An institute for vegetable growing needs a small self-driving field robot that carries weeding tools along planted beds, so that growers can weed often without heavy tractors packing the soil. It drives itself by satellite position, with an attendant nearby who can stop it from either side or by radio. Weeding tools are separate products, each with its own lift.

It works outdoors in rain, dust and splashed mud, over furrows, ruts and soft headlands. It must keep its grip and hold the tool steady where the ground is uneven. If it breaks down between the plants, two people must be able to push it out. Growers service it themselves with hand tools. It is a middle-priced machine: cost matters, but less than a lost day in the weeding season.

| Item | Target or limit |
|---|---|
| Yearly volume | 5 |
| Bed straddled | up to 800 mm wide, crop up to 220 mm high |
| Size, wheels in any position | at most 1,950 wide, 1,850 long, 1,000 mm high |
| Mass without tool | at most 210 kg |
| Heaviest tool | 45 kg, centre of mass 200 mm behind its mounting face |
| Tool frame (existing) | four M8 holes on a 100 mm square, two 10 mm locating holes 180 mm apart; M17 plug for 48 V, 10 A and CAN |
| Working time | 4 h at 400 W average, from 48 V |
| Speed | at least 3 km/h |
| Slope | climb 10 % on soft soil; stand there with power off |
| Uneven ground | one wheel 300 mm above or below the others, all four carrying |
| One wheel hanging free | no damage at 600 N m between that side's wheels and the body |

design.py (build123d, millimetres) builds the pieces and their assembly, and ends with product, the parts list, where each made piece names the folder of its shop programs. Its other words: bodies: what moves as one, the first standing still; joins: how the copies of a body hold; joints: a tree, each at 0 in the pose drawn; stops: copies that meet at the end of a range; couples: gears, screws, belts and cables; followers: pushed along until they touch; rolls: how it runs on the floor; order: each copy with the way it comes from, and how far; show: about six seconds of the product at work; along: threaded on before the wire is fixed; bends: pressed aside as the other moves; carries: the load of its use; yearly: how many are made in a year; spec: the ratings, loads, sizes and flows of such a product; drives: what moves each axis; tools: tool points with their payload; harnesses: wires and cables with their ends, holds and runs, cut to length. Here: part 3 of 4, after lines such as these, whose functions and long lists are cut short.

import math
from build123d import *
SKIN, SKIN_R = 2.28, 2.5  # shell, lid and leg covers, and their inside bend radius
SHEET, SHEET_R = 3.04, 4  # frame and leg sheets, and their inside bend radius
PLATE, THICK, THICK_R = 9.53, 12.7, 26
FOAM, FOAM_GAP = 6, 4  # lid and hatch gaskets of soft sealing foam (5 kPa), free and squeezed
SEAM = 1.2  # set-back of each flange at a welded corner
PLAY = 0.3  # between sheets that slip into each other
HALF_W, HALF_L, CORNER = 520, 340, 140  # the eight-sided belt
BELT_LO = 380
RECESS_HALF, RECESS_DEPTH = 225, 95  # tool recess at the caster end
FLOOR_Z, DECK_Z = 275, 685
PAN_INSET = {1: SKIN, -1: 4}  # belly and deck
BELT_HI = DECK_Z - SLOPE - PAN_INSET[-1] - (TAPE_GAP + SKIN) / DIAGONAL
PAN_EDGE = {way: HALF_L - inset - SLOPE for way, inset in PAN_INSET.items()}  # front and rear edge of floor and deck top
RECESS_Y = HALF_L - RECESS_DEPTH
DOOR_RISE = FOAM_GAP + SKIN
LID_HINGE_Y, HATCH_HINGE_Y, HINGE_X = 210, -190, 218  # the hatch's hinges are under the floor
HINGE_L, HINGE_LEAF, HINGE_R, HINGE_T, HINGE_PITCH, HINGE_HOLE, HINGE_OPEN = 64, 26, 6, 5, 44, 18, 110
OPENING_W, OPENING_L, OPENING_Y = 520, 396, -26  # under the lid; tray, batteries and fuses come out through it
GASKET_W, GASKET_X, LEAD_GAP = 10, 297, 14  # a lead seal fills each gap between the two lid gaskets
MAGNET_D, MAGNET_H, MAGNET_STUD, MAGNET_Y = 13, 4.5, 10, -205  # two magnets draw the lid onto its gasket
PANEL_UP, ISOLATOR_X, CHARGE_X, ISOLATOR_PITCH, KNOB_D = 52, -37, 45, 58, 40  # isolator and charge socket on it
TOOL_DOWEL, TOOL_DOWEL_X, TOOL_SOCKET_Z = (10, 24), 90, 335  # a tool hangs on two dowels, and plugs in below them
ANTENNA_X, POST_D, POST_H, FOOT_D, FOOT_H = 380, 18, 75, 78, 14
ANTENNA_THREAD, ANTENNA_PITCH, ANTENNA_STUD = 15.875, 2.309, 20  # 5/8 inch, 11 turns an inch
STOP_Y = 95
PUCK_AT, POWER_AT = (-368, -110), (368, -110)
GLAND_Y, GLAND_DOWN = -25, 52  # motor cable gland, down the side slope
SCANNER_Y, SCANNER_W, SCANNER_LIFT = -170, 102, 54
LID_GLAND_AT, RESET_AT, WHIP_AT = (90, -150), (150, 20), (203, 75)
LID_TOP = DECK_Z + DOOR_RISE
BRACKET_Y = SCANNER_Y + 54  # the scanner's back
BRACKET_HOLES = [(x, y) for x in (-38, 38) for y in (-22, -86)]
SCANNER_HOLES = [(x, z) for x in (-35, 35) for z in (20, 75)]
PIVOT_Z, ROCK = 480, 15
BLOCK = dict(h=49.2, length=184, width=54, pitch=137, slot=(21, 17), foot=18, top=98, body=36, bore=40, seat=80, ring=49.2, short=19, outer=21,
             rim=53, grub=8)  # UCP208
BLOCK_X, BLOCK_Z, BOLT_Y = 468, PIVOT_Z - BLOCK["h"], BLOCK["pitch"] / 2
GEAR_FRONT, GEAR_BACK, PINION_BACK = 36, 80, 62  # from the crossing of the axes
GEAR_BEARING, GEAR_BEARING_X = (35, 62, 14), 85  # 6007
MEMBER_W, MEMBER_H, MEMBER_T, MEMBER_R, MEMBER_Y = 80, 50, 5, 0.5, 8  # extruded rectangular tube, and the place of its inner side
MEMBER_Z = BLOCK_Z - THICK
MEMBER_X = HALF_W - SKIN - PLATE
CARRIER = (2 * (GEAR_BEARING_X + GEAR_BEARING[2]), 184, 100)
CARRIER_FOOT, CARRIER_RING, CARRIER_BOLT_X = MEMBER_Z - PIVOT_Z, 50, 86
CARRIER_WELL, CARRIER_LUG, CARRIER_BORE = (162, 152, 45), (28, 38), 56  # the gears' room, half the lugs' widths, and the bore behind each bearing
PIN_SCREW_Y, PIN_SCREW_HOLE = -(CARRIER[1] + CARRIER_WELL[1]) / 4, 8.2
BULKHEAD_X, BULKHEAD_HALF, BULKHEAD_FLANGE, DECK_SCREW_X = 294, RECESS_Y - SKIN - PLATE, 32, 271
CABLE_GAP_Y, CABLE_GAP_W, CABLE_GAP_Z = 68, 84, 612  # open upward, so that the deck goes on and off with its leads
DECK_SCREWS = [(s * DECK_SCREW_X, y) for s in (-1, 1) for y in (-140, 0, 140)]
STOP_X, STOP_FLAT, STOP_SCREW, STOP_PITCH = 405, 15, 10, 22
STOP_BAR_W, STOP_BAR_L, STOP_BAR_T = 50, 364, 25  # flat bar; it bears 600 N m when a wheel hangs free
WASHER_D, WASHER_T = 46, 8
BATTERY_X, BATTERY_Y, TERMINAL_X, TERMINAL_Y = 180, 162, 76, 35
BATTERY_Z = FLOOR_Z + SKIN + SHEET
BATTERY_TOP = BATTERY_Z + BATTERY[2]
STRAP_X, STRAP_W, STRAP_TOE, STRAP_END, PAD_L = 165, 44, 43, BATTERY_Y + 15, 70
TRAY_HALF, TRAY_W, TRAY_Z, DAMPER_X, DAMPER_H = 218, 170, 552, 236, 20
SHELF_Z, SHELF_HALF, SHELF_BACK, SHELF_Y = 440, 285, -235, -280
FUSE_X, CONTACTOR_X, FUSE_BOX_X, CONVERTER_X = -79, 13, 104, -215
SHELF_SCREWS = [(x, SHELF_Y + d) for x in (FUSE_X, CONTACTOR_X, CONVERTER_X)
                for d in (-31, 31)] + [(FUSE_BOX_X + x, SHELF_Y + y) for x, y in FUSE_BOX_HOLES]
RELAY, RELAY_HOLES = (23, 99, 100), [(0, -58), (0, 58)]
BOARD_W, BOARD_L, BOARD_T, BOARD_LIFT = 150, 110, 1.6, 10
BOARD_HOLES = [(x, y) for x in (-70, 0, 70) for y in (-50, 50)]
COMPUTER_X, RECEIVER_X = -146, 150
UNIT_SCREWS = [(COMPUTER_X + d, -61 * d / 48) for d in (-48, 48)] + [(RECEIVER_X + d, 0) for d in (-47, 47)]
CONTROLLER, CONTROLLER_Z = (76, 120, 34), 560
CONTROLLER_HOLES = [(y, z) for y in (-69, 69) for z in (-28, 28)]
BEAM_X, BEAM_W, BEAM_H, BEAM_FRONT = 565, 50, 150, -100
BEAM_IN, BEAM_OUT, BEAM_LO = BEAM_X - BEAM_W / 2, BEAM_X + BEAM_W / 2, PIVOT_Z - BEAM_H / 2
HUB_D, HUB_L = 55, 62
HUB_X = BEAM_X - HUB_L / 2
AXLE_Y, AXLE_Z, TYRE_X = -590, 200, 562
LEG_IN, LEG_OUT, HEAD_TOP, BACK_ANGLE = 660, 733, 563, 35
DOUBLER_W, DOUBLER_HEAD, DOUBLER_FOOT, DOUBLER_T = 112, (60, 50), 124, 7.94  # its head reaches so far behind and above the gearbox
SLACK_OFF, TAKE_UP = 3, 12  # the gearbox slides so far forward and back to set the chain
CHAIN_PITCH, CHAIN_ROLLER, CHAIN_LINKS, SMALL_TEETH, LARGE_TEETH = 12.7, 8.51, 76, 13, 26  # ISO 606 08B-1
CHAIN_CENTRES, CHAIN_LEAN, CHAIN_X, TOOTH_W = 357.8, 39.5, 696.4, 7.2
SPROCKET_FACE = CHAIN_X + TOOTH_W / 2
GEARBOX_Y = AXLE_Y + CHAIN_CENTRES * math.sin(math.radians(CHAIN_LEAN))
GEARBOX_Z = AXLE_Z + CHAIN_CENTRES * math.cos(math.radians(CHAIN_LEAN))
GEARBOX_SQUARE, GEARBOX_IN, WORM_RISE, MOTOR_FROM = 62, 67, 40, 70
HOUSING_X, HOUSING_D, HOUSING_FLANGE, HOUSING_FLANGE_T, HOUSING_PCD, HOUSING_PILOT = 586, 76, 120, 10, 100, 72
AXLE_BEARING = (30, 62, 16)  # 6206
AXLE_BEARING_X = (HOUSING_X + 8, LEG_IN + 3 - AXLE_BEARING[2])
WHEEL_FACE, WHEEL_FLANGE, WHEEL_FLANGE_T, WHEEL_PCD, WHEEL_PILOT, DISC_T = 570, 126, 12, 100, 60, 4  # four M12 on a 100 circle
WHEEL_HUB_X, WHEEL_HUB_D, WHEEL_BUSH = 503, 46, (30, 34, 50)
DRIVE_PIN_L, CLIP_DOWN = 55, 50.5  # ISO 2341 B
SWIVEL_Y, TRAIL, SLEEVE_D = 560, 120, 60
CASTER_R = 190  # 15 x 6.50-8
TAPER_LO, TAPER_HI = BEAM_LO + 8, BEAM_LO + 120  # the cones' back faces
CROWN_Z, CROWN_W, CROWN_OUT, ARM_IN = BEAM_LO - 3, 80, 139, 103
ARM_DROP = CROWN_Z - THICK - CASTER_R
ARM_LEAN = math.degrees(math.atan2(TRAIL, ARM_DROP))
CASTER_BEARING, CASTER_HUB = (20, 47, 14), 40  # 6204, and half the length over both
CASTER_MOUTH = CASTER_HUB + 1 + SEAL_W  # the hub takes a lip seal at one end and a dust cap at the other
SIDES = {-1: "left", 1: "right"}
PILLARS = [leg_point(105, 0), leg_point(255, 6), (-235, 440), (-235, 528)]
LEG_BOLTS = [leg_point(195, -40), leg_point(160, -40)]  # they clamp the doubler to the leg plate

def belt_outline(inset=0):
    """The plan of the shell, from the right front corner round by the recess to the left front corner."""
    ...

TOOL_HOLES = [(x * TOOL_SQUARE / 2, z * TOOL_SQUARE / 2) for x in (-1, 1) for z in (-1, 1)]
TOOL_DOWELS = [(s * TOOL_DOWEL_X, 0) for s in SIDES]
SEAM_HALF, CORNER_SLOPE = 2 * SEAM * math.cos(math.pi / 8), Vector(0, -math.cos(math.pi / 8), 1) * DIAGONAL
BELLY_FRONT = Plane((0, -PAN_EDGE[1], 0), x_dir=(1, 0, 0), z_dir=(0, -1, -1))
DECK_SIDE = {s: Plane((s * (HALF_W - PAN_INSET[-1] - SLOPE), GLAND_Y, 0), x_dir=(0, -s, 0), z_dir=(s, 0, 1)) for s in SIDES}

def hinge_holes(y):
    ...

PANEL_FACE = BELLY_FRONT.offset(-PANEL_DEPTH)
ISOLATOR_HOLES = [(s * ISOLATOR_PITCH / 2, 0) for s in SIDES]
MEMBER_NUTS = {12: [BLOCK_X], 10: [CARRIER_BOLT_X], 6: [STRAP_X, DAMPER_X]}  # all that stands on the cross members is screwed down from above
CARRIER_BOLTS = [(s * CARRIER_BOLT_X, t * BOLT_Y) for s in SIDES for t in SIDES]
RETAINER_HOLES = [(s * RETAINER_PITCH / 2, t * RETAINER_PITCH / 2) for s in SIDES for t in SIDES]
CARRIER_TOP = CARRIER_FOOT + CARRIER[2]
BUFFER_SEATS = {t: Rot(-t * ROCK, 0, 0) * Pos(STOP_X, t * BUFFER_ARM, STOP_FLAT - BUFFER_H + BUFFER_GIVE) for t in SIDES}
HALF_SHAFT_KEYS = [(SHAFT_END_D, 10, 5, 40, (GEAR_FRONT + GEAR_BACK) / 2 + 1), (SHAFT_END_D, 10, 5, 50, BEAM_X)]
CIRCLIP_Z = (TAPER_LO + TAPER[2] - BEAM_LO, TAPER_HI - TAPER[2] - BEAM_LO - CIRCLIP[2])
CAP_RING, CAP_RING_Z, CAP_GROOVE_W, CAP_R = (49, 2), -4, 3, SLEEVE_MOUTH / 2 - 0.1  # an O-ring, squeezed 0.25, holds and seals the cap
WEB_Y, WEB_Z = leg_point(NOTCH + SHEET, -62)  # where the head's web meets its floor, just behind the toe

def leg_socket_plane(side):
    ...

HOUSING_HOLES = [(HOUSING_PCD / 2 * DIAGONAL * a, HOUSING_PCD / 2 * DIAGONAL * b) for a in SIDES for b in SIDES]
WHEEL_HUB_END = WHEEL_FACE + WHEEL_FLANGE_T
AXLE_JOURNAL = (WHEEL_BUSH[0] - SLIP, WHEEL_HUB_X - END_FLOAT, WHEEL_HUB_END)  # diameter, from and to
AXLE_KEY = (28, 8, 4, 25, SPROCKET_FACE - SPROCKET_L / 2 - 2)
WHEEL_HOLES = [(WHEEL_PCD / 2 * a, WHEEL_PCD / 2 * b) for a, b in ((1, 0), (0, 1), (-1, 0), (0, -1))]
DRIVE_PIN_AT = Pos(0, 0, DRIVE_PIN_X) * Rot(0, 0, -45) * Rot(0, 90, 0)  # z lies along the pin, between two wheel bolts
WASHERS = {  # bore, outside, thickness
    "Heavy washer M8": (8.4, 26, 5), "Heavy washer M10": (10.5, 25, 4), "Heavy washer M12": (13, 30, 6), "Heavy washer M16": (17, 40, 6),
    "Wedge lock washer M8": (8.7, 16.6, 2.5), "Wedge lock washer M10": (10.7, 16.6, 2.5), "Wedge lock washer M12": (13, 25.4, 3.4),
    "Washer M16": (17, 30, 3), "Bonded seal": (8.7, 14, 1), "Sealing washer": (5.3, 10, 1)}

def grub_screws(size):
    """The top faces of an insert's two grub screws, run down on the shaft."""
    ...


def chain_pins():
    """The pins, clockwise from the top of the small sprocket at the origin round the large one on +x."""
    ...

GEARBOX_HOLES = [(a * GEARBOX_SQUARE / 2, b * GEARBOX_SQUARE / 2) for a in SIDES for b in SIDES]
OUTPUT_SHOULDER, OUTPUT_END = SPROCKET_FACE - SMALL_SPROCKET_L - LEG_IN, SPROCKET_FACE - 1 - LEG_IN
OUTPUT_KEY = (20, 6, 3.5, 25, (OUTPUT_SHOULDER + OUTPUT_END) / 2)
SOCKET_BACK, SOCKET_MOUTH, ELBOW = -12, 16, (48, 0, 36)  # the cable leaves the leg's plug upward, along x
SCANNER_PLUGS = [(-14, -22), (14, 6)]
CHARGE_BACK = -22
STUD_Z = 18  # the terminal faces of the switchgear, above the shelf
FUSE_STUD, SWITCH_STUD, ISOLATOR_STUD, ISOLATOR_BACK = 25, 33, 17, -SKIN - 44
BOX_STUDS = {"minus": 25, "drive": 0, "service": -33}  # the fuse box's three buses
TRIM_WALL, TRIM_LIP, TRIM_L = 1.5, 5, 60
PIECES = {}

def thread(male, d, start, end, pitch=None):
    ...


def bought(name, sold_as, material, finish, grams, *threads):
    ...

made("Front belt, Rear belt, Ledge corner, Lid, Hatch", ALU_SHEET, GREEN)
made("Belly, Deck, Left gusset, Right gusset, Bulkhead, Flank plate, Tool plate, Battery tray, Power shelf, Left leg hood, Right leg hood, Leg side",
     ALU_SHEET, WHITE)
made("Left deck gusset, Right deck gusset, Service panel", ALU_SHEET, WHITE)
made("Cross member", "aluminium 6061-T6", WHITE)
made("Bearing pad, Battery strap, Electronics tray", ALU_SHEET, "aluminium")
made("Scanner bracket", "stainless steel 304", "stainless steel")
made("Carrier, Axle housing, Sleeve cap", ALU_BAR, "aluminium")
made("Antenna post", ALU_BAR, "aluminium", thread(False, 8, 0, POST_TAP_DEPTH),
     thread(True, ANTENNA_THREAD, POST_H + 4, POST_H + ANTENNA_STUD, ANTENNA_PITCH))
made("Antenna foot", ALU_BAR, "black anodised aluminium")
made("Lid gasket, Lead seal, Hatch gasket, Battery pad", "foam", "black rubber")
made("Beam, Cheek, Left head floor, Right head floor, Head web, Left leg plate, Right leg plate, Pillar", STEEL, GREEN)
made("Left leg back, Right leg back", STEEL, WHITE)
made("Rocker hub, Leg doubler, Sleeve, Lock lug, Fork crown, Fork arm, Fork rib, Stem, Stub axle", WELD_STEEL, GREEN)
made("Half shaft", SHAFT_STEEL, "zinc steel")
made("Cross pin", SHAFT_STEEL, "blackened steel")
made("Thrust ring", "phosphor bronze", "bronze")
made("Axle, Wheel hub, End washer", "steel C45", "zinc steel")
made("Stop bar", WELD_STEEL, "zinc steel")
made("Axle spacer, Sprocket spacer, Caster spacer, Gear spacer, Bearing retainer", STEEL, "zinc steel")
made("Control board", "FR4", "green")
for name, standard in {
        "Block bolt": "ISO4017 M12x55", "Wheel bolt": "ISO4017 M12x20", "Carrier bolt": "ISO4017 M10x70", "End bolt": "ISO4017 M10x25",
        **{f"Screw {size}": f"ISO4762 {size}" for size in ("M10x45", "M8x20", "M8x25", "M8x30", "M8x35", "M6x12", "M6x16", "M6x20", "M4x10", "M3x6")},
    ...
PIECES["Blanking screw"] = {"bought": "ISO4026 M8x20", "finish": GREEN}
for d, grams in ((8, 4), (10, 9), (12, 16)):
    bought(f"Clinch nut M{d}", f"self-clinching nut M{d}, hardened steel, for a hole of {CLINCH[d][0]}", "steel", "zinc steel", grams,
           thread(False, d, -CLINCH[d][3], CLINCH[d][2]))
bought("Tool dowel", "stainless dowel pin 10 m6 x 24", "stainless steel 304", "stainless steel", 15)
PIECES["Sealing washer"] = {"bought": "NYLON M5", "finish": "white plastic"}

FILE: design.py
PIECES["Cap ring"] = {"bought": "ORING {}x{}".format(*CAP_RING), "material": "rubber NBR", "finish": "black rubber"}
for kind, sold_as in (("Heavy washer", "thick hardened clamping washer"), ("Wedge lock washer", "wedge lock washer pair"),
                      ("Bonded seal", "bonded seal M8, nitrile")):
    for name, (bore, outside, thickness) in WASHERS.items():
        if name.startswith(kind):
            bought(name, f"{sold_as}, {bore} x {outside} x {thickness}", "steel", "zinc steel",
                   round((outside ** 2 - bore ** 2) * thickness * 0.0062, 1))

PILLOW_BLOCK = "insert ball bearing UC208, bore 40, in cast pillow housing P208"
bought("Pivot block", PILLOW_BLOCK, "cast iron", "#2f5f8f paint", 1620)
bought("Pivot block ring", PILLOW_BLOCK, "bearing steel 100Cr6", "bright steel", 330,
       *[thread(False, BLOCK["grub"], (top * Pos(0, 0, -2)).position, (top * Pos(0, 0, -BLOCK["grub"])).position) for top in grub_screws(BLOCK)])
for name, sold_as, grams in (("Axle", "ball bearing 6206-2RS C3, 30 x 62 x 16", (140, 60)), ("Caster", "ball bearing 6204-2RS C3, 20 x 47 x 14", (72, 34)),
                             ("Gear", "ball bearing 6007-2RS C3, 35 x 62 x 14", (100, 55)),
                             ("Swivel", "single-row tapered roller bearing ISO 355 3CC, bore 25, outside 52", (50, 100))):
    bought(f"{name} bearing outer ring", sold_as, "bearing steel 100Cr6", "bright steel", grams[0])
    bought(f"{name} bearing inner ring", sold_as, "bearing steel 100Cr6", "bright steel", grams[1])
KEYS = {"Gear key": (10, 8, 40), "Hub key": (10, 8, 50), "Axle key": (8, 7, 25), "Gearbox key": (6, 6, 25)}
for name, size in KEYS.items():
    bought(name, "round-ended feather key {} x {} x {}".format(*size), "steel C45", "steel", round(math.prod(size) * 0.0074))
bought("Shaft seal", "rotary shaft seal 35 x 52 x 7, type A, nbr", "rubber NBR", "black rubber", 18)
bought("Axle seal", "rotary shaft seal 40 x 62 x 7, type A, nbr", "rubber NBR", "black rubber", 26)
bought("Caster seal", "rotary shaft seal 28 x 47 x 7, type A, nbr", "rubber NBR", "black rubber", 15)
bought("V-ring", "V-ring axial shaft seal VA-40, nbr", "rubber NBR", "black rubber", 4)
bought("Dust cap", "pressed steel grease cap 47 mm", "steel", "zinc steel", 40)
bought("Circlip", "internal circlip DIN 472, 52 x 2", "spring steel", "blackened steel", 9)
PIECES["Circlip"]["flexible"] = True
bought("Pinion bush", "wrapped bronze bush 25 x 28 x 25, with grease pockets", "phosphor bronze", "bronze", 27)
bought("Wheel bush", "wrapped bronze bush 30 x 34 x 50, with grease pockets", "phosphor bronze", "bronze", 86)
bought("Drive pin", "clevis pin ISO 2341 B, 10 x 55, hardened", "steel C45", "zinc steel", 41)
bought("Pin clip", "spring cotter R-clip, 2.5 mm wire, for pins of 10", "spring steel", "zinc steel", 4)
PIECES["Pin clip"]["flexible"] = True
bought("Deck seal", "self-adhesive soft closed-cell EPDM foam strip 15 x 7, 10 kPa, 3.2 m", "foam EPDM", "#e8e8e4 rubber", 45)
bought("Side gear", "mitre gear module 4, 24 teeth, induction hardened, bore 35, keyway 10", "steel C45", "blackened steel", 950)
bought("Pinion", "mitre gear module 4, 24 teeth, induction hardened, short hub, bore 28 H7", "steel C45", "blackened steel", 730)
bought("Buffer", "rubber buffer 50 x 40 M10, 70 Shore A, one stud 28 mm", "rubber NR", "black rubber", 140, thread(True, 10, 0, -28))
bought("Damper", "rubber buffer mount 20 x 20 M6, two studs 18 mm", "rubber NR", "black rubber", 22, thread(True, 6, 0, -18),
       thread(True, 6, DAMPER_H, DAMPER_H + 18))
bought("Small sprocket", "sprocket 08B-1, 13 teeth, finished bore 20, keyway 6", "steel C45", "steel", 220)
bought("Large sprocket", "sprocket 08B-1, 26 teeth, finished bore 28, keyway 8", "steel C45", "steel", 820)
bought("Chain", "roller chain 08B-1, simplex, 76 pitches, with connecting link", "steel", "grey steel", 680)
GEARMOTOR = "brushless worm gear motor 48 V 500 W, size 40, 30:1, 100 rpm, 34 N m, IP65, with 24 V 2 N m spring brake, RS-485 absolute encoder and leads"
for name in ("Left gearbox", "Right gearbox"):
    bought(name, GEARMOTOR, "aluminium", "aluminium", 2100, *[thread(False, 8, (*p, 0), (*p, -12)) for p in GEARBOX_HOLES])
bought("Gearbox shaft", GEARMOTOR, "steel C45", "bright steel", 480, thread(False, 8, OUTPUT_END, OUTPUT_END - 20))
bought("Motor", GEARMOTOR, "aluminium", "black paint", 2700)
bought("Drive tyre", "tubeless pneumatic tyre 16 x 6.50-8, tractor lugs, 200 kg", "rubber", "#38332f rubber", 3600)
bought("Caster tyre", "tubeless pneumatic tyre 15 x 6.50-8, ribbed, 180 kg", "rubber", "#38332f rubber", 2600)
bought("Drive rim", "steel wheel rim 8 x 5.375 with valve, four holes on 100, centre 60", "steel", "#9aa0a8 paint", 2200)
bought("Caster rim", "steel wheel rim 8 x 5.375 with valve and hub for two 6204, seal and cap", "steel", "#9aa0a8 paint", 2500)
for name, grams in (("Fixed leaf", 60), ("Moving leaf", 25)):
    bought(name, "offset surface hinge 64 x 52, anodised aluminium, stops at 110 degrees", "aluminium", "aluminium", grams)
for name, grams in (("Torque hinge base", 70), ("Torque hinge leaf", 30)):
    bought(name, "offset one-way torque hinge 64 x 52, opens freely, 7.5 N m against closing, anodised aluminium, stops at 110 degrees",
           "aluminium", "aluminium", grams)
bought("Lid magnet", "neodymium pot magnet 13 x 4.5 with M4 stud, 60 N", "steel", "nickel", 5, thread(True, 4, 0, -MAGNET_STUD))
bought("Strike disc", "steel strike disc 20 x 1.8, for bonding with epoxy", "steel", "zinc steel", 4)
for name, grams in (("Latch base", 13), ("Latch lever", 18), ("Latch bail", 12)):
    bought(name, "toggle latch 70 x 48, spring-loaded strip bail, stainless, 500 N", "stainless steel 304", "stainless steel", grams)
bought("Latch keeper", "catch plate 48 x 20 for toggle latch, raised hook, stainless", "stainless steel 304", "stainless steel", 16)
bought("Gland", "polyamide dome gland M20 x 1.5, closed on 12 mm, IP68", "PA6", "#e8e8e4 plastic", 13, thread(True, 20, 0, -9, 1.5))
# Its insert has two holes of 4.5, one for each cable; drawn as one bore round both
bought("Twin gland", "polyamide dome gland M20 x 1.5 with two-hole insert, IP68", "PA6", "#e8e8e4 plastic", 13, thread(True, 20, 0, -9, 1.5))
bought("Leg socket", "M23 hybrid panel socket, 12 pins, 28 A, with screened data insert, M25 x 1.5 fixing thread, IP67", "brass", "nickel", 60,
       thread(True, 25, 0, SOCKET_BACK, 1.5), thread(True, 23, 5, SOCKET_MOUTH, 1))
bought("Leg plug", "angled M23 hybrid plug, 12 pins, 28 A, with screened data insert and cable clamp, IP67", "zinc", "nickel", 140,
       thread(False, 23, 6, SOCKET_MOUTH, 1))
bought("Tool socket", "M17 panel socket, 5 pins, 60 V 14 A, M20 x 1.5 fixing thread, IP67", "PA6", "white plastic", 20,
       thread(True, 20, 0, SOCKET_BACK, 1.5), thread(True, 17, 5, SOCKET_MOUTH, 1))
bought("Socket cap", "screw cap for an M17 socket, IP67", "PA6", "white plastic", 3, thread(False, 17, 6, SOCKET_MOUTH, 1))
for d in (12, 20, 22, 25):
    bought(f"Panel nut M{d}", f"panel lock nut M{d} x 1.5, 4 thick", "brass", "nickel", round(0.4 * d), thread(False, d, 0, 4, 1.5))
ANTENNA = "multi-band GNSS survey antenna 146 mm, 5/8-11 mount, 3.3 V"
bought("Antenna base", ANTENNA, "aluminium", "dark grey paint", 260, thread(False, ANTENNA_THREAD, 0, ANTENNA_STUD + 2, ANTENNA_PITCH))
bought("Antenna dome", ANTENNA, "ASA", "white plastic", 130)
STOP_BUTTON = "emergency stop button 22 mm, 35 mm tall head, pull release, 2 positively opening NC, 24 V 3 A, with leads"
bought("Stop switch", STOP_BUTTON, "PA6", "black plastic", 45, thread(True, 22, 0, -16, 1.5))
bought("Stop head", STOP_BUTTON, "PC", "#b5231a plastic", 20)
bought("Power button", "latching flat push button 22 mm, 1 NO, 60 V 1 A, IP67, with leads", "PA6", "white plastic", 25, thread(True, 22, 0, -30, 1.5))
bought("Puck aerial", "LTE puck aerial 46 mm, M12 stud, with coaxial lead", "ASA", "black plastic", 60, thread(True, 12, 0, -12, 1.5))
RESET = "booted push button 12 mm, momentary, 1 NO, 24 V 1 A, IP67"
bought("Reset button", RESET, "stainless steel 304", "stainless steel", 14, thread(True, 12, 0, -20, 1.5))
bought("Reset cap", RESET, "silicone", "black rubber", 4)
bought("Radio", "radio remote stop receiver 868 MHz, 24 V 1 W, two force-guided relay outputs, M12 aerial bush", "ABS", "dark grey plastic", 80,
       thread(True, 12, -SKIN, 6, 1.5))
bought("Whip", "whip aerial 868 MHz, 150 mm, M12 base", "stainless steel 304", "stainless steel", 20, thread(False, 12, 0, 7, 1.5))
SCANNER = "2D laser scanner LMS111, 270 degrees, 24 V 10 W, Ethernet, IP67"
bought("Scanner body", SCANNER, "aluminium", "#e6e2d0 paint", 780,
       *[thread(False, 5, (x, BRACKET_Y - SCANNER_Y, z), (x, BRACKET_Y - SCANNER_Y - 9, z)) for x, z in SCANNER_HOLES])
bought("Scanner base", SCANNER, "aluminium", "black paint", 120, *[thread(True, 12, (*p, 0), (*p, -10), 1) for p in SCANNER_PLUGS])
bought("Scanner hood", SCANNER, "PC", "black plastic", 200)
bought("Scanner plug", "angled M12 plug, 4 pins, IP67", "TPU", "#25402f plastic", 18, thread(False, 12, 0, -11, 1))
bought("Charge socket", "panel charge socket 22 mm, 2 touch-proof contacts 60 V 30 A and 2 pilot contacts, IP65", "PA6", "#3a3a3c plastic", 30,
       thread(True, 22, 0, CHARGE_BACK, 1.5))
bought("Hatch pull", "die-cast finger pull 32 x 46 with M12 stud", "zinc", "grey steel", 60, thread(True, 12, 0, -8, 1.5))
bought("Breather", "pressure compensation plug M12 x 1.5", "PA6", "#e8e8e4 plastic", 6, thread(True, 12, 0, -9, 1.5))
bought("Battery", "LiFePO4 battery 12.8 V 40 Ah, group U1, M6 terminals, with BMS protection (50 A, 100 A for 10 s) and thermistor",
       "ABS", "dark grey plastic", 5000)
bought("Main fuse", "covered fuse holder with 50 A 80 V plug-in blade fuse, M6 terminals", "PA6", "black plastic", 70)
ISOLATOR = "panel battery isolator switch 60 V 100 A, padlockable, M6 terminals, IP65"
bought("Isolator", ISOLATOR, "PA6", "black plastic", 170, *[thread(False, 4, (*p, -SKIN), (*p, -12)) for p in ISOLATOR_HOLES])
bought("Isolator knob", ISOLATOR, "PA6", "#b5231a plastic", 20)
bought("Contactor", "DC contactor 60 V 80 A, coil 24 V 5 W, NC mirror contact, 470 ohm precharge resistor, M6 terminals", "PA6", "black plastic", 310)
bought("Fuse box", "covered split-bus fuse box 80 V 100 A with minus bus, M6 terminals, five Powerpole outlets, blade fuses 20, 5, 10, 25 and 25 A", "PA6",
       "black plastic", 380)
bought("Stud cap", "push-on insulating cap for an M6 terminal", "silicone", "#b5231a rubber", 2)
bought("Converter", "DC-DC converter 48 V to 24 V 120 W, with remote on input", "aluminium", "aluminium", 320)
bought("Safety relay", "two-channel safety relay 24 V 2 W, PL e, cross-short detection, monitored reset, three NO outputs 6 A", "PA6", "#e0b818 plastic", 190)
bought("Motor controller", "brushless servo controller 60 V, 15 A, 24 A for 10 s, 24 V logic supply, CAN, two-channel STO with safe brake output, "
       "RS-485 encoder input", "aluminium", "black paint", 450)
bought("Computer", "fanless computer 24 V 25 W with LTE modem and TTL serial port", "aluminium", "dark grey paint", 700)
bought("Receiver", "dual-antenna RTK GNSS receiver with inertial sensor, USB 5 V 2 W", "aluminium", "#2f5f8f paint", 220)
bought("Edge trim", "rubber edge trim, U-section for 3 mm sheet, 60 mm", "rubber EPDM", "black rubber", 2)
bought("Tie mount", "self-adhesive cable tie mount 19 x 19", "PA6", "black plastic", 1)


# ======== Where each copy lies, what it moves with, and how it is put in

PLACES, BODIES, JOINS = {name: [] for name in PIECES}, {"body": []}, []
JOINTS, STOPS, BENDS, FOLLOWERS, COUPLES, DRIVES, WHEELS = [], [], [], [], [], [], []
RIGHT, REAR, UP = Vector(1, 0, 0), Vector(0, 1, 0), Vector(0, 0, 1)
OUT_OF_TUB = 420
HATCH_FACE = Pos(0, 0, FLOOR_Z) * BELLY_FRONT.offset(DOOR_RISE).location
PANEL = Pos(0, 0, FLOOR_Z) * PANEL_FACE.location
ISOLATOR_AT, CHARGE_AT = PANEL * Pos(ISOLATOR_X, PANEL_UP), PANEL * Pos(CHARGE_X, PANEL_UP)


def frame(origin, z=UP, x=None):
    z = Vector(z)
    return Plane(origin, x_dir=x or (RIGHT if abs(z.Z) > 0.5 else UP), z_dir=z).location


def up(place, z, x=0, y=0):
    return place * Pos(x, y, z)


def down(place, z, x=0, y=0):
    return place * Pos(x, y, z) * Rot(180, 0, 0)


def fit(piece, body, *places):
    """Places copies of a piece on a body, and gives their names."""
    names = [f"{piece}-{len(PLACES[piece]) + k + 1}" for k in range(len(places))]
    PLACES[piece] += places
    BODIES.setdefault(body, []).extend(names)
    return names


def join(how, these, those):
    JOINS.extend([a, b, how] for a in these for b in those)
    return these


def put(copies, way=None, travel=60, *then):
    if way is None:
        return {"put": copies}
    if then:
        return {"put": copies, "path": [list(Vector(way) * travel), *map(list, then)]}
    return {"put": copies, "from": list(Vector(way)), "travel": travel}


def group(name, steps, *way):
    return [{"group": name, "steps": steps}, put(["@" + name], *way)]


def hinge(name, on, at, axis, **more):
    JOINTS.append({"name": name, "type": "hinge", "on": on, "moves": name, "at": list(at), "axis": list(axis), **more})


def key_in(piece, body, place, seat):
    return fit(piece, body, up(place, seat[4], seat[0] / 2 - seat[2]))


def with_washer(washer, screw, body, places, *way):
    """Washers on the faces at these places, then a screw or nut on each."""
    return [put(fit(washer, body, *places), *way), put(fit(screw, body, *[up(place, WASHERS[washer][2]) for place in places]), *way)]


def end_bolt(body, face, *way):
    """Draws a keyed hub home on its shaft."""
    return [put(fit("End washer", body, face), *way), *with_washer("Wedge lock washer M10", "End bolt", body, [up(face, WASHER_T)], *way)]


def bearing(kind, place, outer_body, housing, inner_body, shaft=()):
    """housing and shaft: only the one that is a press fit."""
    return join("press", fit(f"{kind} bearing outer ring", outer_body, place),
                housing) + join("press", fit(f"{kind} bearing inner ring", inner_body, place), shaft)


def panel_fitting(copies, body, place, nut, thickness=SKIN):
    """A fitting that comes from outside, and its nut behind the panel."""
    way = Plane(place).z_dir
    return [put(copies, way), put(fit(nut, body, down(place, -thickness)), -way, 50 if nut.endswith("22") else 22)]


# Cable ties: the piece that bears the mount, its place, the way it faces, and the way the cable runs
TIES = {
    **{name: ("Front belt-1", (x, SKIN - HALF_L, z), REAR, RIGHT)
       for name, x, z in (("wall right", 100, 550), ("wall left", -180, 550), ("wall low right", 70, 520), ("wall low left", -70, 520))},
    **{name: ("Power shelf-1", (x, SHELF_BACK, SHELF_Z - 16), REAR, UP) for name, x in (("shelf charge", CHARGE_X), ("shelf tool", 68))},
    **{f"floor {end}": ("Belly-1", (45, y, FLOOR_Z + SKIN), UP, REAR) for end, y in (("front", -125), ("rear", 110))},
    "tray front": ("Electronics tray-1", (-38, -75, TRAY_Z), UP, REAR), "tray rear": ("Electronics tray-1", (65, 75, TRAY_Z), UP, RIGHT),
    "tray middle": ("Electronics tray-1", (0, -70, TRAY_Z), UP, RIGHT), "tray right": ("Electronics tray-1", (205, -70, TRAY_Z), UP, REAR),
    "tray pilot": ("Electronics tray-1", (40, -75, TRAY_Z), UP, REAR), "tool plate": ("Tool plate-1", (35, BULKHEAD_HALF, 500), -REAR, UP),
    **{f"{side} {end} member": (f"Cross member-{k}", (s * 272, t * 50, MEMBER_Z), UP, REAR) for s, side in SIDES.items()
       for k, t, end in ((1, -1, "front"), (2, 1, "rear"))},
    **{f"{side} bulkhead": (f"Bulkhead-{k}", (s * BULKHEAD_X, -170, CONTROLLER_Z), RIGHT * -s, REAR) for k, (s, side) in enumerate(SIDES.items(), 1)},
    **{f"{side} deck": ("Deck-1", (s * 275, CABLE_GAP_Y + 10, DECK_Z - SKIN), -UP, RIGHT) for s, side in SIDES.items()},
    "lid front": ("Lid-1", (90, -40, LID_TOP - SKIN), -UP, REAR), "lid rear": ("Lid-1", (90, 90, LID_TOP - SKIN), -UP, REAR)}
TIE_MOUNTS = {}


def tie_mounts(hosts, body="body"):
    steps = []
    for name, (host, at, face, along) in TIES.items():
        if host in hosts:
            TIE_MOUNTS[name], = join("glue", fit("Tie mount", body, frame(at, face, Vector(along))), [host])
            past_flange = [RIGHT * math.copysign(40, -at[0]), UP * OUT_OF_TUB] if host.startswith(("Cross member", "Bulkhead")) else []
            steps.append(put([TIE_MOUNTS[name]], face, 20, *past_flange))
    return steps


def with_nuts(host, *rows):
    """The steps that press clinch nuts into a piece while it is still loose. Each row is a thread and its places."""
    return [put(host), *[put(join("press", fit(f"Clinch nut M{d}", "body", *places), host), Plane(places[0]).z_dir, *way) for d, places, *way in rows]]


TOOL_FACE = frame((0, BULKHEAD_HALF, PIVOT_Z), -REAR, RIGHT)  # the inner face of the tool plate
TOOL_SOCKET_AT = frame((0, PAN_EDGE[1], TOOL_SOCKET_Z), REAR)

def build_tub():
    """Belly, frame and belt get their clinch nuts, are TIG-welded into one tub, with a mandrel through both flank plates, and are coated."""
    # The corner seams of belly, ledge and deck are welded shut too; drawn open as folded
    belly = fit("Belly", "body", Pos(0, 0, FLOOR_Z))
    front = join("weld", fit("Front belt", "body", Pos(0, 0, BELT_LO)), belly)
    rear = join("weld", fit("Rear belt", "body", Pos(0, 0, BELT_LO)), belly + front)
    wedge = frame((0, 2 * SEAM * math.sin(math.pi / 8), 0), CORNER_SLOPE.cross(RIGHT), -RIGHT)
    wedges = join("weld", fit("Ledge corner", "body", *[Pos(s * RECESS_HALF, RECESS_Y, BELT_HI) * Rot(0, 0, s * 22.5) * wedge for s in SIDES]), rear)
    bulkheads = join("weld", fit("Bulkhead", "body", *[frame((s * BULKHEAD_X, 0, 0), UP, RIGHT * s) for s in SIDES]), belly)
    members = join("weld", fit("Cross member", "body", *[frame((0, s * MEMBER_Y, MEMBER_Z), REAR * s, RIGHT * s) for s in SIDES]), bulkheads)
    flanks = join("weld", fit("Flank plate", "body", *[frame((s * MEMBER_X, 0, PIVOT_Z), RIGHT * s, REAR * s) for s in SIDES]), members + front)
    tool_plate = join("weld", fit("Tool plate", "body", up(TOOL_FACE, -PLATE)), rear + bulkheads)
    shelf = join("weld", fit("Power shelf", "body", Pos(0, 0, SHELF_Z)), front)
    panel = join("weld", fit("Service panel", "body", Pos(0, 0, FLOOR_Z)), belly)
    trays = join("weld", fit("Battery tray", "body", *[Pos(s * BATTERY_X, t * BATTERY_Y, FLOOR_Z + SKIN) for t in SIDES for s in SIDES]), belly)
    walls = [with_nuts([bulkhead], (5, [frame((x, y, DECK_Z - SKIN - SHEET), -UP) for x, y in DECK_SCREWS if s * x > 0], 10, RIGHT * -s * 60),
                       (4, [frame((s * (BULKHEAD_X + SHEET), y, CONTROLLER_Z + z), RIGHT * s) for y, z in CONTROLLER_HOLES]))
             for s, bulkhead in zip(SIDES, bulkheads)]
    rails = [with_nuts([member], *[(d, [frame((s * x, t * BOLT_Y, MEMBER_Z - MEMBER_T), -UP) for s in SIDES for x in places], MEMBER_H + 10)
                                   for d, places in MEMBER_NUTS.items()]) for t, member in zip(SIDES, members)]
    inner_frame = [*group("left bulkhead", walls[0]), *group("front member", rails[0], RIGHT, 850), *group("rear member", rails[1], RIGHT, 850),
                   *group("right bulkhead", walls[1], RIGHT, 300), put(flanks[:1], -RIGHT), put(flanks[1:], RIGHT)]
    return [*with_nuts(belly, (5, [Pos(*p, FLOOR_Z + SKIN) for p in hinge_holes(HATCH_HINGE_Y + HINGE_HOLE)], 150)),
            put(join("weld", gussets("gusset", 1, FLOOR_Z), belly), UP, 150), put(panel, UP, 200), put(trays, UP, 200),
            *group("frame", inner_frame, UP, OUT_OF_TUB),
            *group("tool face", with_nuts(tool_plate, (8, [up(TOOL_FACE, 0, *p) for p in TOOL_HOLES])), REAR, 150),
            *group("front", [*with_nuts(shelf, (4, [frame((*p, SHELF_Z - SKIN), -UP) for p in SHELF_SCREWS])), put(front, -REAR, 520)], -REAR, 520),
            put(rear, REAR, 220), put(wedges, UP, 150),
            put(fit("Blanking screw", "body", *[frame((x, RECESS_Y, PIVOT_Z + z), REAR) for x, z in TOOL_HOLES]), REAR, 120),
            put(join("press", fit("Tool dowel", "body", *[down(TOOL_FACE, 0, *p) for p in TOOL_DOWELS]), tool_plate), REAR, 120),
            *[step for s, bulkhead in zip(SIDES, bulkheads) for step in dress_bulkhead(s, [bulkhead])],
            *tie_mounts(belly + front + shelf + tool_plate + bulkheads + members)]


def dress_bulkhead(s, bulkhead):
    """Trim on each edge that a cable passes, and the lid's magnet."""
    magnet = Pos(s * DECK_SCREW_X, MAGNET_Y, DECK_Z - SKIN)
    trims = [frame((s * (BULKHEAD_X + SHEET / 2), t * CABLE_GAP_Y - TRIM_L / 2, CABLE_GAP_Z), REAR, RIGHT) for t in SIDES]
    return [put(join("glue", fit("Edge trim", "body", *trims), bulkhead), UP, 100),
            put(fit("Lid magnet", "body", magnet), UP), put(fit("Nut M4", "body", down(magnet, -SHEET)), -UP, 15, RIGHT * -s * 60)]


def gussets(piece, way, z):
    x, y = belt_outline(PAN_INSET[way])[5]
    return [fit(f"{side.title()} {piece}", "body", frame((s * x, y, z), UP * way, RIGHT * way))[0] for s, side in SIDES.items()]


def bolt_down(d, bolt, points, top):
    return with_washer(f"Heavy washer M{d}", bolt, "body", [Pos(*p, top) for p in points], UP, OUT_OF_TUB)


def build_differential():
    """The carrier alone sets the mesh. Each pillow block finds its place on its shaft."""
    centre, sky = (0, 0, PIVOT_Z), UP * OUT_OF_TUB
    carrier = fit("Carrier", "body", Pos(centre))
    unit, gears = [put(carrier)], {}
    for s, side in SIDES.items():
        face = frame((s * CARRIER[0] / 2, 0, PIVOT_Z), RIGHT * s)
        unit += [put(bearing("Gear", up(face, -GEAR_BEARING[2]), "body", carrier, f"{side} rocker"), RIGHT * s),
                 put(fit("Bearing retainer", "body", face), RIGHT * s),
                 put(fit("Screw M6x12", "body", *[up(face, SHEET, *p) for p in RETAINER_HOLES]), RIGHT * s)]
    steps = [*group("carrier unit", unit, UP, OUT_OF_TUB), *bolt_down(10, "Carrier bolt", CARRIER_BOLTS, MEMBER_Z + CARRIER_RING)]
    for s, side in SIDES.items():
        rocker, out = f"{side} rocker", RIGHT * s
        axis, pad, block = frame(centre, out), frame(centre, UP, out), frame((s * BLOCK_X, 0, PIVOT_Z), out)
        shaft = fit("Half shaft", rocker, axis)
        gears[side] = fit("Side gear", rocker, axis)
        bar = fit("Stop bar", rocker, Pos(s * STOP_X, 0, PIVOT_Z + STOP_FLAT))
        unit = [put(fit("Bearing pad", "body", pad))]
        for t, seat in BUFFER_SEATS.items():
            buffer, way = fit("Buffer", "body", pad * seat), Plane(pad * seat).z_dir
            unit += [put(buffer, way), put(fit("Nut M10", "body", down(pad * seat, -THICK)), -way)]
            STOPS.append({"joint": rocker, "at": -s * t * ROCK, "between": bar + buffer})
            BENDS.append(buffer + bar)
        steps += [*group(f"{side} pad", unit, UP, OUT_OF_TUB),
                  put(fit("Pivot block", "body", block) + fit("Pivot block ring", rocker, block), UP, OUT_OF_TUB), put(shaft, out, 520),
                  put(fit("Gear spacer", rocker, up(axis, GEAR_BACK)), -out, 52, sky),
                  put(key_in("Gear key", rocker, axis, HALF_SHAFT_KEYS[0]), UP, OUT_OF_TUB), put(gears[side], -out, 46, sky),
                  *end_bolt(rocker, down(axis, GEAR_FRONT), -out, 28, sky),
                  *bolt_down(12, "Block bolt", [(s * BLOCK_X, t * BOLT_Y) for t in SIDES], BLOCK_Z + BLOCK["foot"]),
                  *[put(fit("Grub screw M8", rocker, block * top), Plane(block * top).z_dir, 50) for top in grub_screws(BLOCK)],
                  put(bar, UP, OUT_OF_TUB),
                  *with_washer("Wedge lock washer M10", "Screw M10x45", rocker,
                               [Pos(s * STOP_X + t * STOP_PITCH / 2, 0, PIVOT_Z + STOP_FLAT + STOP_BAR_T) for t in SIDES], UP, OUT_OF_TUB),
                  put(join("press", fit("V-ring", rocker, up(axis, HALF_W)), shaft), out, 100)]
        hinge(rocker, "body", (s * BEAM_X, 0, PIVOT_Z), RIGHT, range=[-ROCK, ROCK])
    for s, end in ((-1, "front"), (1, "rear")):
        body, out = f"{end} pinion", REAR * s
        axis = frame(centre, out)
        gears[end] = fit("Pinion", body, axis)
        unit = [put(gears[end]), put(join("press", fit("Pinion bush", body, up(axis, GEAR_FRONT + 0.5)), gears[end]), out)]
        steps += [*group(body + " unit", unit, out, CARRIER_WELL[1] / 2 - PINION_BACK - PLAY, sky),
                  put(fit("Thrust ring", "body", down(axis, CARRIER_WELL[1] / 2)), UP, OUT_OF_TUB)]
        hinge(body, "body", (0, s * PINION_BACK, PIVOT_Z), REAR)
        COUPLES.append({"follows": body, "drive": "left rocker", "ratio": s, "between": gears[end] + gears["left"]})
    # Both pinions mesh with both side gears and share the torque
    COUPLES.append({"follows": "right rocker", "drive": "front pinion", "ratio": 1, "between": gears["right"] + gears["front"]})
    return steps + [put(fit("Cross pin", "body", frame(centre, REAR)), -REAR, CARRIER[1] + 5, sky),
                    put(fit("Screw M8x35", "body", Pos(0, PIN_SCREW_Y, PIVOT_Z + CARRIER_TOP)), UP, OUT_OF_TUB)]


def build_leg_drive(s, side):
    rocker, output, wheel, out = f"{side} rocker", f"{side} gearbox output", f"{side} wheel", RIGHT * s
    line = frame((0, GEARBOX_Y, GEARBOX_Z), out, Vector(0, AXLE_Y - GEARBOX_Y, AXLE_Z - GEARBOX_Z))
    pins = chain_pins()
    first, last = pins[0], pins[CHAIN_LINKS // 2 - 3] - Vector(CHAIN_CENTRES, 0)
    top = line * Rot(0, 0, math.degrees(math.atan2(first.Y, first.X)))
    foot = line * Pos(CHAIN_CENTRES, 0) * Rot(0, 0, math.degrees(math.atan2(last.Y, last.X)))
    flange, seat = frame((s * LEG_IN, GEARBOX_Y, GEARBOX_Z), out), frame((0, AXLE_Y, AXLE_Z), out)
    gearbox, shaft = fit(f"{side.title()} gearbox", rocker, flange), fit("Gearbox shaft", output, up(top, LEG_IN))
    motor = fit("Motor", rocker, frame((s * (LEG_IN - GEARBOX_IN), GEARBOX_Y + MOTOR_FROM, GEARBOX_Z + WORM_RISE), REAR))
    housing, axle = fit("Axle housing", rocker, seat), fit("Axle", wheel, foot)
    small, large = fit("Small sprocket", output, up(top, CHAIN_X)), fit("Large sprocket", wheel, up(foot, CHAIN_X))
    chain = fit("Chain", rocker, up(line, CHAIN_X))
    rim = fit("Drive rim", wheel, up(foot, TYRE_X))
    tyre = join("press", fit("Drive tyre", wheel, frame((s * TYRE_X, AXLE_Y, AXLE_Z), RIGHT)), rim)  # its air holds it on
    hub, head = fit("Wheel hub", wheel, foot), up(foot * DRIVE_PIN_AT, WHEEL_HUB_D / 2)
    pin = fit("Drive pin", wheel, head)
    spindle = [put(axle), put(bearing("Axle", up(seat, AXLE_BEARING_X[0]), rocker, (), wheel, axle), out, 130),
               put(fit("Axle spacer", wheel, up(seat, AXLE_BEARING_X[0] + AXLE_BEARING[2])), out, 100)]
    cartridge = [put(housing), put(bearing("Axle", up(seat, AXLE_BEARING_X[1]), rocker, housing, wheel), out),
                 *group(f"{side} spindle", spindle, -out, 130), put(join("press", fit("Axle seal", rocker, up(seat, HOUSING_X)), housing), -out, 110)]
    freewheel = [put(hub), put(join("press", fit("Wheel bush", wheel, up(foot, WHEEL_HUB_END - WHEEL_BUSH[2])), hub), out)]
    hinge(wheel, rocker, (s * TYRE_X, AXLE_Y, AXLE_Z), RIGHT)
    hinge(output, rocker, (s * LEG_IN, GEARBOX_Y, GEARBOX_Z), RIGHT)
    # The gearbox turns the wheel by the chain, 2:1. The drive is stated at the wheel, and the gearbox as following it
    COUPLES.append({"follows": output, "drive": wheel, "between": small + large, "belt": chain[0]})
    DRIVES.append({"joint": wheel, "by": gearbox + shaft, "rated": 66, "peak": 130, "speed": 300, "brake": True})
    WHEELS.append([wheel, *tyre])
    return [put(gearbox + shaft + motor, REAR, (TAKE_UP - SLACK_OFF) / 2, UP * 200),
            *with_washer("Wedge lock washer M8", "Screw M8x25", rocker, [up(flange, SHEET + DOUBLER_T, *p) for p in GEARBOX_HOLES], out, 90),
            *group(f"{side} axle unit", cartridge, -out, 180),
            put(fit("Screw M8x35", rocker, *[up(seat, LEG_IN + SHEET + DOUBLER_T, *p) for p in HOUSING_HOLES]), out, 100),
            *[put(fit("Nut M8", rocker, down(seat, LEG_IN - HOUSING_FLANGE_T, x, y)), -out, 25, Plane(seat).y_dir * 3 * y) for x, y in HOUSING_HOLES],
            put(fit("Sprocket spacer", wheel, up(seat, LEG_IN + 3)), out, 90),
            put(key_in("Axle key", wheel, foot, AXLE_KEY), Plane(foot).x_dir, 10, out * 90),
            put(key_in("Gearbox key", output, up(top, LEG_IN), OUTPUT_KEY), Plane(top).x_dir, 10, out * 90),
            put(small + large, out, 90), *end_bolt(wheel, up(foot, SPROCKET_FACE), out),
            put(fit("Heavy washer M8", output, up(top, SPROCKET_FACE)), out),
            *with_washer("Wedge lock washer M8", "Screw M8x20", output, [up(top, SPROCKET_FACE + WASHERS["Heavy washer M8"][2])], out),
            {"put": chain, "in_place": "wound"},
            *group(f"{side} hub", freewheel, -out, 100), *with_washer("Heavy washer M16", "Nut M16", wheel, [down(foot, AXLE_JOURNAL[1])], -out),
            *group(f"{side} drive wheel", [put(rim), put(tyre, -out, 160)], -out, 150),
            *with_washer("Wedge lock washer M12", "Wheel bolt", wheel, [down(foot, WHEEL_FACE - DISC_T, *p) for p in WHEEL_HOLES], -out, 120),
            put(pin, Plane(head).z_dir, DRIVE_PIN_L + 1, out * -60), put(join("snap", fit("Pin clip", wheel, up(head, -CLIP_DOWN)), pin), -out)]


def build_caster(s, side, sleeve):
    rocker, swivel, wheel, out = f"{side} rocker", f"{side} swivel", f"{side} caster wheel", RIGHT * s
    post, hub = Pos(s * BEAM_X, SWIVEL_Y, 0), frame((s * BEAM_X, SWIVEL_Y + TRAIL, CASTER_R), -out)
    along = UP.rotate(Axis.X, ARM_LEAN)
    rib_top = Vector(s * (BEAM_X + ARM_IN + PLATE), SWIVEL_Y, CROWN_Z - THICK) - along * (PLATE / 2 * TRAIL / ARM_DROP)
    crown = fit("Fork crown", swivel, frame((s * BEAM_X, SWIVEL_Y, CROWN_Z - THICK), UP, out))
    arm = join("weld", fit("Fork arm", swivel, frame((s * (BEAM_X + ARM_IN + PLATE / 2), SWIVEL_Y, CROWN_Z - THICK), RIGHT, REAR)),
               crown)  # MAG, as all the steel
    rib = join("weld", fit("Fork rib", swivel, frame(rib_top, out.cross(along), out)), crown + arm)
    stem, stub = join("weld", fit("Stem", swivel, up(post, CROWN_Z)), crown), join("weld", fit("Stub axle", swivel, hub), arm)
    rim = fit("Caster rim", wheel, hub)
    tyre = join("press", fit("Caster tyre", wheel, hub), rim)  # its air holds it on
    inner = CASTER_HUB - CASTER_BEARING[2]
    wheel_steps = [put(rim), put(tyre, -out, 160), put(bearing("Caster", down(hub, -inner), wheel, rim, swivel), out),
                   put(fit("Caster spacer", swivel, up(hub, -inner)), -out, 120), put(bearing("Caster", up(hub, inner), wheel, rim, swivel), -out),
                   put(join("press", fit("Caster seal", wheel, up(hub, -CASTER_MOUTH)), rim), out)]
    fork = [put(crown), put(stem, -UP, 180), put(arm, -UP), put(rib, out), put(stub, -out), *group(wheel + " unit", wheel_steps, -out, 200),
            *with_washer("Washer M16", "Nut M16", swivel, [up(hub, CASTER_HUB)], -out),
            put(join("press", fit("Dust cap", wheel, up(hub, CASTER_MOUTH)), rim), -out)]
    cap = fit("Sleeve cap", rocker, up(post, BEAM_LO + BEAM_H))
    ring = join("press", fit("Cap ring", rocker, up(post, BEAM_LO + BEAM_H + CAP_RING_Z)), sleeve)
    hinge(swivel, rocker, (s * BEAM_X, SWIVEL_Y, PIVOT_Z), UP)
    hinge(wheel, swivel, hub.position, RIGHT)
    WHEELS.append([wheel, *tyre])
    clips = join("snap", fit("Circlip", rocker, *[up(post, BEAM_LO + z) for z in CIRCLIP_Z]), sleeve)
    return [put(clips[:1], -UP), put(clips[1:], UP), put(bearing("Swivel", up(post, TAPER_LO), rocker, sleeve, swivel, stem), -UP),
            put(join("press", fit("Shaft seal", rocker, up(post, BEAM_LO)), sleeve), -UP),
            put(bearing("Swivel", down(post, TAPER_HI), rocker, sleeve, swivel), UP), *group(f"{side} caster", fork, -UP, 200),
            *with_washer("Heavy washer M16", "Nut M16", swivel, [up(post, TAPER_HI)], UP),
            *group(f"{side} cap", [put(cap), {"put": ring, "in_place": "opened"}], UP)]


def build_rocker(s, side):
    rocker, out, own = f"{side} rocker", RIGHT * s, side.title()
    axis = frame((0, 0, PIVOT_Z), out)
    beam = fit("Beam", rocker, Pos(s * BEAM_X, 0, PIVOT_Z))
    hub = join("weld", fit("Rocker hub", rocker, up(axis, HUB_X)), beam)
    sleeve = join("weld", fit("Sleeve", rocker, Pos(s * BEAM_X, SWIVEL_Y, BEAM_LO)), beam)
    lug = join("weld", fit("Lock lug", rocker, frame((s * BEAM_X, SWIVEL_Y, BEAM_LO), UP, out)), beam + sleeve)
    cheek = join("weld", fit("Cheek", rocker, Pos(s * (BEAM_IN + SHEET / 2), 0, 0)), beam)
    floor = join("weld", fit(f"{own} head floor", rocker, Pos()), beam + cheek)
    back = join("weld", fit(f"{own} leg back", rocker, Pos()), beam + cheek + floor)
    web = join("weld", fit("Head web", rocker, frame((0, 0, WEB_Z + SHEET / 2), UP * s, out)), cheek + floor + back)
    plate = join("weld", fit(f"{own} leg plate", rocker, Pos()), floor + back + web)
    doubler = join("weld", fit("Leg doubler", rocker, frame((s * (LEG_IN + SHEET + DOUBLER_T / 2), 0, 0), RIGHT, REAR)), plate)
    pillars = fit("Pillar", rocker, *[frame((s * (LEG_IN + SHEET), *p), out) for p in PILLARS])
    join("weld", pillars[:2], doubler)
    join("weld", pillars[2:], plate)
    hood = fit(f"{own} leg hood", rocker, Pos())
    cover = join("weld", fit("Leg side", rocker, Pos(s * (LEG_OUT - SKIN / 2), 0, 0)), hood)
    socket = leg_socket_plane(s).location
    # Beam, hub, sleeve and lock lug are welded first: 690 long and flat, they go on the mill to have both bores finished. The leg is welded on after that.
    steps = [*group(f"{side} beam", [put(beam), put(hub, out, 80), put(sleeve, REAR), put(lug, out)]),
             put(cheek, -REAR), put(floor, -UP, 120), put(back, UP, 200), put(web, UP, 200), put(plate, -REAR, 120),
             put(doubler, out, 90), put(pillars, out, 90),
             put(fit("Screw M6x20", rocker, *[frame((s * (LEG_IN + SHEET + DOUBLER_T), *p), out) for p in LEG_BOLTS]), out, 100),
             put(fit("Nut M6", rocker, *[frame((s * LEG_IN, *p), -out) for p in LEG_BOLTS]), -out, 150),
             *panel_fitting(fit("Leg socket", rocker, socket), rocker, socket, "Panel nut M25", SHEET), *build_leg_drive(s, side),
             *group(f"{side} leg cover", [put(hood), put(cover, out)], out, 220),
             put(fit("Button screw M5x10", rocker, *[frame((s * LEG_OUT, *p), out) for p in PILLARS]), out), *build_caster(s, side, sleeve)]
    return [put(key_in("Hub key", rocker, axis, HALF_SHAFT_KEYS[1]), UP, 200), *group(f"{side} rocker unit", steps, out, 200),
            *end_bolt(rocker, up(axis, HUB_X + HUB_L), out, 180), put(fit("Leg plug", rocker, socket), Plane(socket).z_dir)]


CONTROLLERS = {s: frame((s * BULKHEAD_X, 0, CONTROLLER_Z), RIGHT * -s, UP * -s) for s in SIDES}
BOARD_Z = TRAY_Z - SKIN + BOARD_LIFT
STUDS = {  # every bare terminal: its unit, and the face under its ring
    **{(s, t, inner): (f"Battery-{(s + 3) // 2 + t + 1}", Pos(s * (BATTERY_X + (-TERMINAL_X if inner else TERMINAL_X)), t * (BATTERY_Y + TERMINAL_Y),
                                                              BATTERY_TOP + 8)) for s in SIDES for t in SIDES for inner in (True, False)},
    **{f"{unit.lower()} {name}": (f"{unit}-1", Pos(x + s * pitch, SHELF_Y, SHELF_Z + STUD_Z)) for name, s in (("in", -1), ("out", 1))
       for unit, x, pitch in (("Main fuse", FUSE_X, FUSE_STUD), ("Contactor", CONTACTOR_X, SWITCH_STUD))},
    **{f"{name} bus": ("Fuse box-1", Pos(FUSE_BOX_X, SHELF_Y + y, SHELF_Z + STUD_Z)) for name, y in BOX_STUDS.items()},
    **{f"isolator {name}": ("Isolator-1", down(ISOLATOR_AT, ISOLATOR_BACK, s * ISOLATOR_STUD)) for name, s in (("in", -1), ("out", 1))}}


def build_electrics():
    out = BELLY_FRONT.z_dir
    isolator = fit("Isolator", "body", ISOLATOR_AT) + fit("Isolator knob", "isolator", ISOLATOR_AT)
    hinge("isolator", "body", ISOLATOR_AT.position, out, holds_by=isolator)
    steps = [put(isolator, -out, 70, UP * OUT_OF_TUB), put(fit("Button screw M4", "body", *[up(ISOLATOR_AT, 0, *p) for p in ISOLATOR_HOLES]), out),
             *panel_fitting(fit("Charge socket", "body", CHARGE_AT), "body", CHARGE_AT, "Panel nut M22"),
             *panel_fitting(fit("Tool socket", "body", TOOL_SOCKET_AT), "body", TOOL_SOCKET_AT, "Panel nut M20"),
             put(fit("Socket cap", "body", TOOL_SOCKET_AT), REAR, 120), put(fit("Safety relay", "body", TOOL_FACE), -REAR, 20, UP * OUT_OF_TUB),
             put(fit("Screw M4x10", "body", *[up(TOOL_FACE, 4, *p) for p in RELAY_HOLES]), -REAR, 20, RIGHT * 30, UP * OUT_OF_TUB)]
    for s, place in CONTROLLERS.items():
        steps += [put(fit("Motor controller", "body", place), RIGHT * -s, 40, UP * 200),
                  put(fit("Screw M4x10", "body", *[up(place, 4, z, y) for y, z in CONTROLLER_HOLES]), RIGHT * -s)]
    gear = {"Main fuse": FUSE_X, "Contactor": CONTACTOR_X, "Fuse box": FUSE_BOX_X, "Converter": CONVERTER_X}
    straps, dampers = ([(s * x, t * BOLT_Y) for s in SIDES for t in SIDES] for x in (STRAP_X, DAMPER_X))
    clamps = fit("Battery strap", "body", *[frame((s * STRAP_X, 0, MEMBER_Z), UP, RIGHT * t) for s in SIDES for t in SIDES])
    pads = fit("Battery pad", "body", *[frame((s * STRAP_X, t * (STRAP_END - PAD_L / 2), BATTERY_TOP + FOAM_GAP), -UP) for s in SIDES for t in SIDES])
    tray = fit("Electronics tray", "body", Pos(0, 0, TRAY_Z))
    electronics = [put(tray), put(join("press", fit("Standoff", "body", *[Pos(*p, TRAY_Z - SKIN) for p in BOARD_HOLES]), tray), -UP, 130),
                   put(join("press", fit("Clinch nut M4", "body", *[frame((*p, TRAY_Z - SKIN), -UP) for p in UNIT_SCREWS]), tray), -UP, 130),
                   put(fit("Control board", "body", Pos(0, 0, BOARD_Z)) + fit("Computer", "body", Pos(COMPUTER_X, 0, TRAY_Z))
                       + fit("Receiver", "body", Pos(RECEIVER_X, 0, TRAY_Z)), UP),
                   put(fit("Screw M3x6", "body", *[Pos(*p, BOARD_Z + BOARD_T)
                                                   for p in BOARD_HOLES]) + fit("Screw M4x10", "body", *[Pos(*p, TRAY_Z + 4) for p in UNIT_SCREWS]),
                       UP),
                   *tie_mounts(tray)]
    return steps + [
        *[put(fit(name, "body", Pos(x, SHELF_Y, SHELF_Z)), REAR, 10, RIGHT * math.copysign(10, -x), UP * OUT_OF_TUB) for name, x in gear.items()],
        put(fit("Screw M4x10", "body", *[Pos(*p, SHELF_Z + 4) for p in SHELF_SCREWS]), UP, OUT_OF_TUB),
        put(fit("Damper", "body", *[Pos(*p, MEMBER_Z) for p in dampers]), UP, OUT_OF_TUB),
        *[put(fit("Battery", "body", frame((s * BATTERY_X, t * BATTERY_Y, BATTERY_Z), UP, RIGHT * -t)),  # the same way leads out through the lid
              UP, 30, REAR * -t * 2, UP * 175, RIGHT * -s * 24, REAR * -t * 55, UP * 250) for t in SIDES for s in SIDES],
        *[step for strap, pad in zip(clamps, pads)
          for step in group(strap + " with pad", [put([strap]), put(join("glue", [pad], [strap]), -UP)], UP, OUT_OF_TUB)],
        put(fit("Screw M6x16", "body", *[Pos(*p, MEMBER_Z + SHEET) for p in straps]), UP, OUT_OF_TUB),
        *[put(join("press", fit("Stud cap", "body", place), [unit]), Plane(place).z_dir, 20) for unit, place in STUDS.values()],
        *group("electronics", electronics, UP, OUT_OF_TUB),
        put(fit("Nut M6", "body", *[Pos(*p, MEMBER_Z + DAMPER_H + SKIN) for p in dampers]), UP, OUT_OF_TUB)]


DECK_GLANDS = {s: Pos(0, 0, DECK_Z) * DECK_SIDE[s].location * Pos(0, GLAND_DOWN) for s in SIDES}
ANTENNA_Z = DECK_Z + FOOT_H + POST_H


def build_deck():
    """Service goes through lid and hatch. For a repair in the side bays, the deck's leads are unplugged under the lid, and six screws free it."""
    deck = fit("Deck", "body", Pos(0, 0, DECK_Z))
    puck, power = Pos(*PUCK_AT, DECK_Z), Pos(*POWER_AT, DECK_Z)
    steps = [put(deck), put(join("weld", gussets("deck gusset", -1, DECK_Z), deck), -UP, 150),
             put(join("press", fit("Clinch nut M5", "body", *[frame((*p, DECK_Z - SKIN), -UP) for p in hinge_holes(LID_HINGE_Y + HINGE_HOLE)]), deck),
                 -UP, 130),
             put(join("glue", fit("Lid gasket", "body", *[frame((0, OPENING_Y, DECK_Z), UP, RIGHT * s) for s in SIDES]), deck), UP),
             *tie_mounts(deck), *panel_fitting(fit("Power button", "body", power), "body", power, "Panel nut M22"),
             *panel_fitting(fit("Puck aerial", "body", puck), "body", puck, "Panel nut M12")]
    for s, side in SIDES.items():
        mast, button = frame((s * ANTENNA_X, 0, DECK_Z), UP, RIGHT * -s), Pos(s * ANTENNA_X, STOP_Y, DECK_Z)
        stop = fit("Stop switch", "body", button) + fit("Stop head", f"{side} stop", button)
        steps += [put(fit("Antenna foot", "body", mast), UP), put(fit("Antenna post", "body", up(mast, FOOT_H)), UP),
                  *with_washer("Bonded seal", "Screw M8x30", "body", [down(mast, -SKIN)], -UP, 160),
                  put(fit("Antenna base", "body", up(mast, FOOT_H + POST_H)) + fit("Antenna dome", "body", up(mast, FOOT_H + POST_H + 33)), UP),
                  *panel_fitting(stop, "body", button, "Panel nut M22"),
                  *panel_fitting(fit("Gland", "body", DECK_GLANDS[s]), "body", DECK_GLANDS[s], "Panel nut M20")]
        JOINTS.append({"name": f"{side} stop", "type": "slide", "on": "body", "moves": f"{side} stop", "at": list(button.position),
                       "axis": [0, 0, -1], "range": [0, 4], "holds_by": stop})
        STOPS.append({"joint": f"{side} stop", "at": 4, "between": stop})
    return [{"put": join("glue", fit("Deck seal", "body", Pos(0, 0, BELT_HI)), ["Front belt-1", "Rear belt-1"]), "in_place": "wound"},
            *group("deck", steps, UP, 200), put(fit("Button screw M5x10", "body", *[Pos(*p, DECK_Z) for p in DECK_SCREWS]), UP, 200),
            put(join("glue", fit("Lead seal", "body", *[frame((s * (GASKET_X - GASKET_W / 2), OPENING_Y, DECK_Z), RIGHT, REAR) for s in SIDES]),
                     deck), UP, 40)]


def hang_door(name, fixed, moving, way, y, z, shut, **more):
    """Two hinges on the outside of the shell, which faces that way."""
    places = [frame((s * HINGE_X, y, z + way * (DOOR_RISE + HINGE_R)), UP * way, RIGHT * way) for s in SIDES]
    leaves = [fit(fixed, "body", place) + fit(moving, name, place) for place in places]
    screws = [[up(place, HINGE_T - HINGE_R, s * HINGE_PITCH / 2, t * HINGE_HOLE) for place in places for s in SIDES] for t in SIDES]
    hinge(name, "body", places[0].position, RIGHT * -way, range=[0, HINGE_OPEN], **more)
    STOPS.extend([{"joint": name, "at": 0, "between": shut}, {"joint": name, "at": HINGE_OPEN, "between": leaves[0]}])
    return [*[put(pair, UP * way, 250) for pair in leaves],
            put(fit("Button screw M5x10", name, *screws[0]) + fit("Button screw M5x16", "body", *screws[1]), UP * way, 250)]


SCANNER_AT = Pos(0, SCANNER_Y, LID_TOP + SCANNER_LIFT)


def build_lid():
    lid, bracket = fit("Lid", "lid", Pos(0, 0, DECK_Z)), Pos(0, BRACKET_Y, LID_TOP)
    gland, reset, whip = (Pos(*p, LID_TOP) for p in (LID_GLAND_AT, RESET_AT, WHIP_AT))
    base = fit("Scanner base", "lid", SCANNER_AT)
    scanner = [put(fit("Scanner body", "lid", SCANNER_AT) + base + fit("Scanner hood", "lid", SCANNER_AT)),
               put(fit("Scanner plug", "lid", *[up(SCANNER_AT, 0, *p) for p in SCANNER_PLUGS]), -UP)]
    steps = [put(lid), put(join("press", fit("Clinch nut M5", "lid", *[frame((*p, LID_TOP - SKIN), -UP)
                                                                       for p in hinge_holes(LID_HINGE_Y - HINGE_HOLE)]), lid), -UP, 90),
             put(fit("Scanner bracket", "lid", bracket), UP),
             put(fit("Button screw M5x16", "lid", *[up(bracket, SHEET, *p) for p in BRACKET_HOLES]), UP, 180),
             *with_washer("Sealing washer", "Nut M5", "lid", [down(bracket, -SKIN, *p) for p in BRACKET_HOLES], -UP, 90),
             *group("scanner", scanner, UP, 160),
             put(fit("Button screw M5x10", "lid", *[frame((x, BRACKET_Y + SHEET, LID_TOP + SCANNER_LIFT + z), REAR) for x, z in SCANNER_HOLES]),
                 REAR),
             *panel_fitting(fit("Twin gland", "lid", gland), "lid", gland, "Panel nut M20"),
             *panel_fitting(fit("Reset button", "lid", reset) + fit("Reset cap", "lid", reset), "lid", reset, "Panel nut M12"),
             put(fit("Radio", "lid", whip), -UP, 90), put(fit("Whip", "lid", whip), UP), *tie_mounts(lid, "lid"),
             put(join("glue", fit("Strike disc", "lid", *[frame((s * DECK_SCREW_X, MAGNET_Y, LID_TOP - SKIN), -UP) for s in SIDES]), lid), -UP, 90)]
    # Shut, its weight and the magnets hold it on its gasket, and about 70 N lift it. The hinges' 15 N m bear its 12 N m at any angle.
    hinges = hang_door("lid", "Torque hinge base", "Torque hinge leaf", 1, LID_HINGE_Y, DECK_Z, ["Strike disc-1", "Lid magnet-1"],
                       holds_by=["Torque hinge base-1", "Torque hinge leaf-1"])
    return [*group("lid unit", steps, UP, 250), *hinges]


LATCH_OPEN = 75
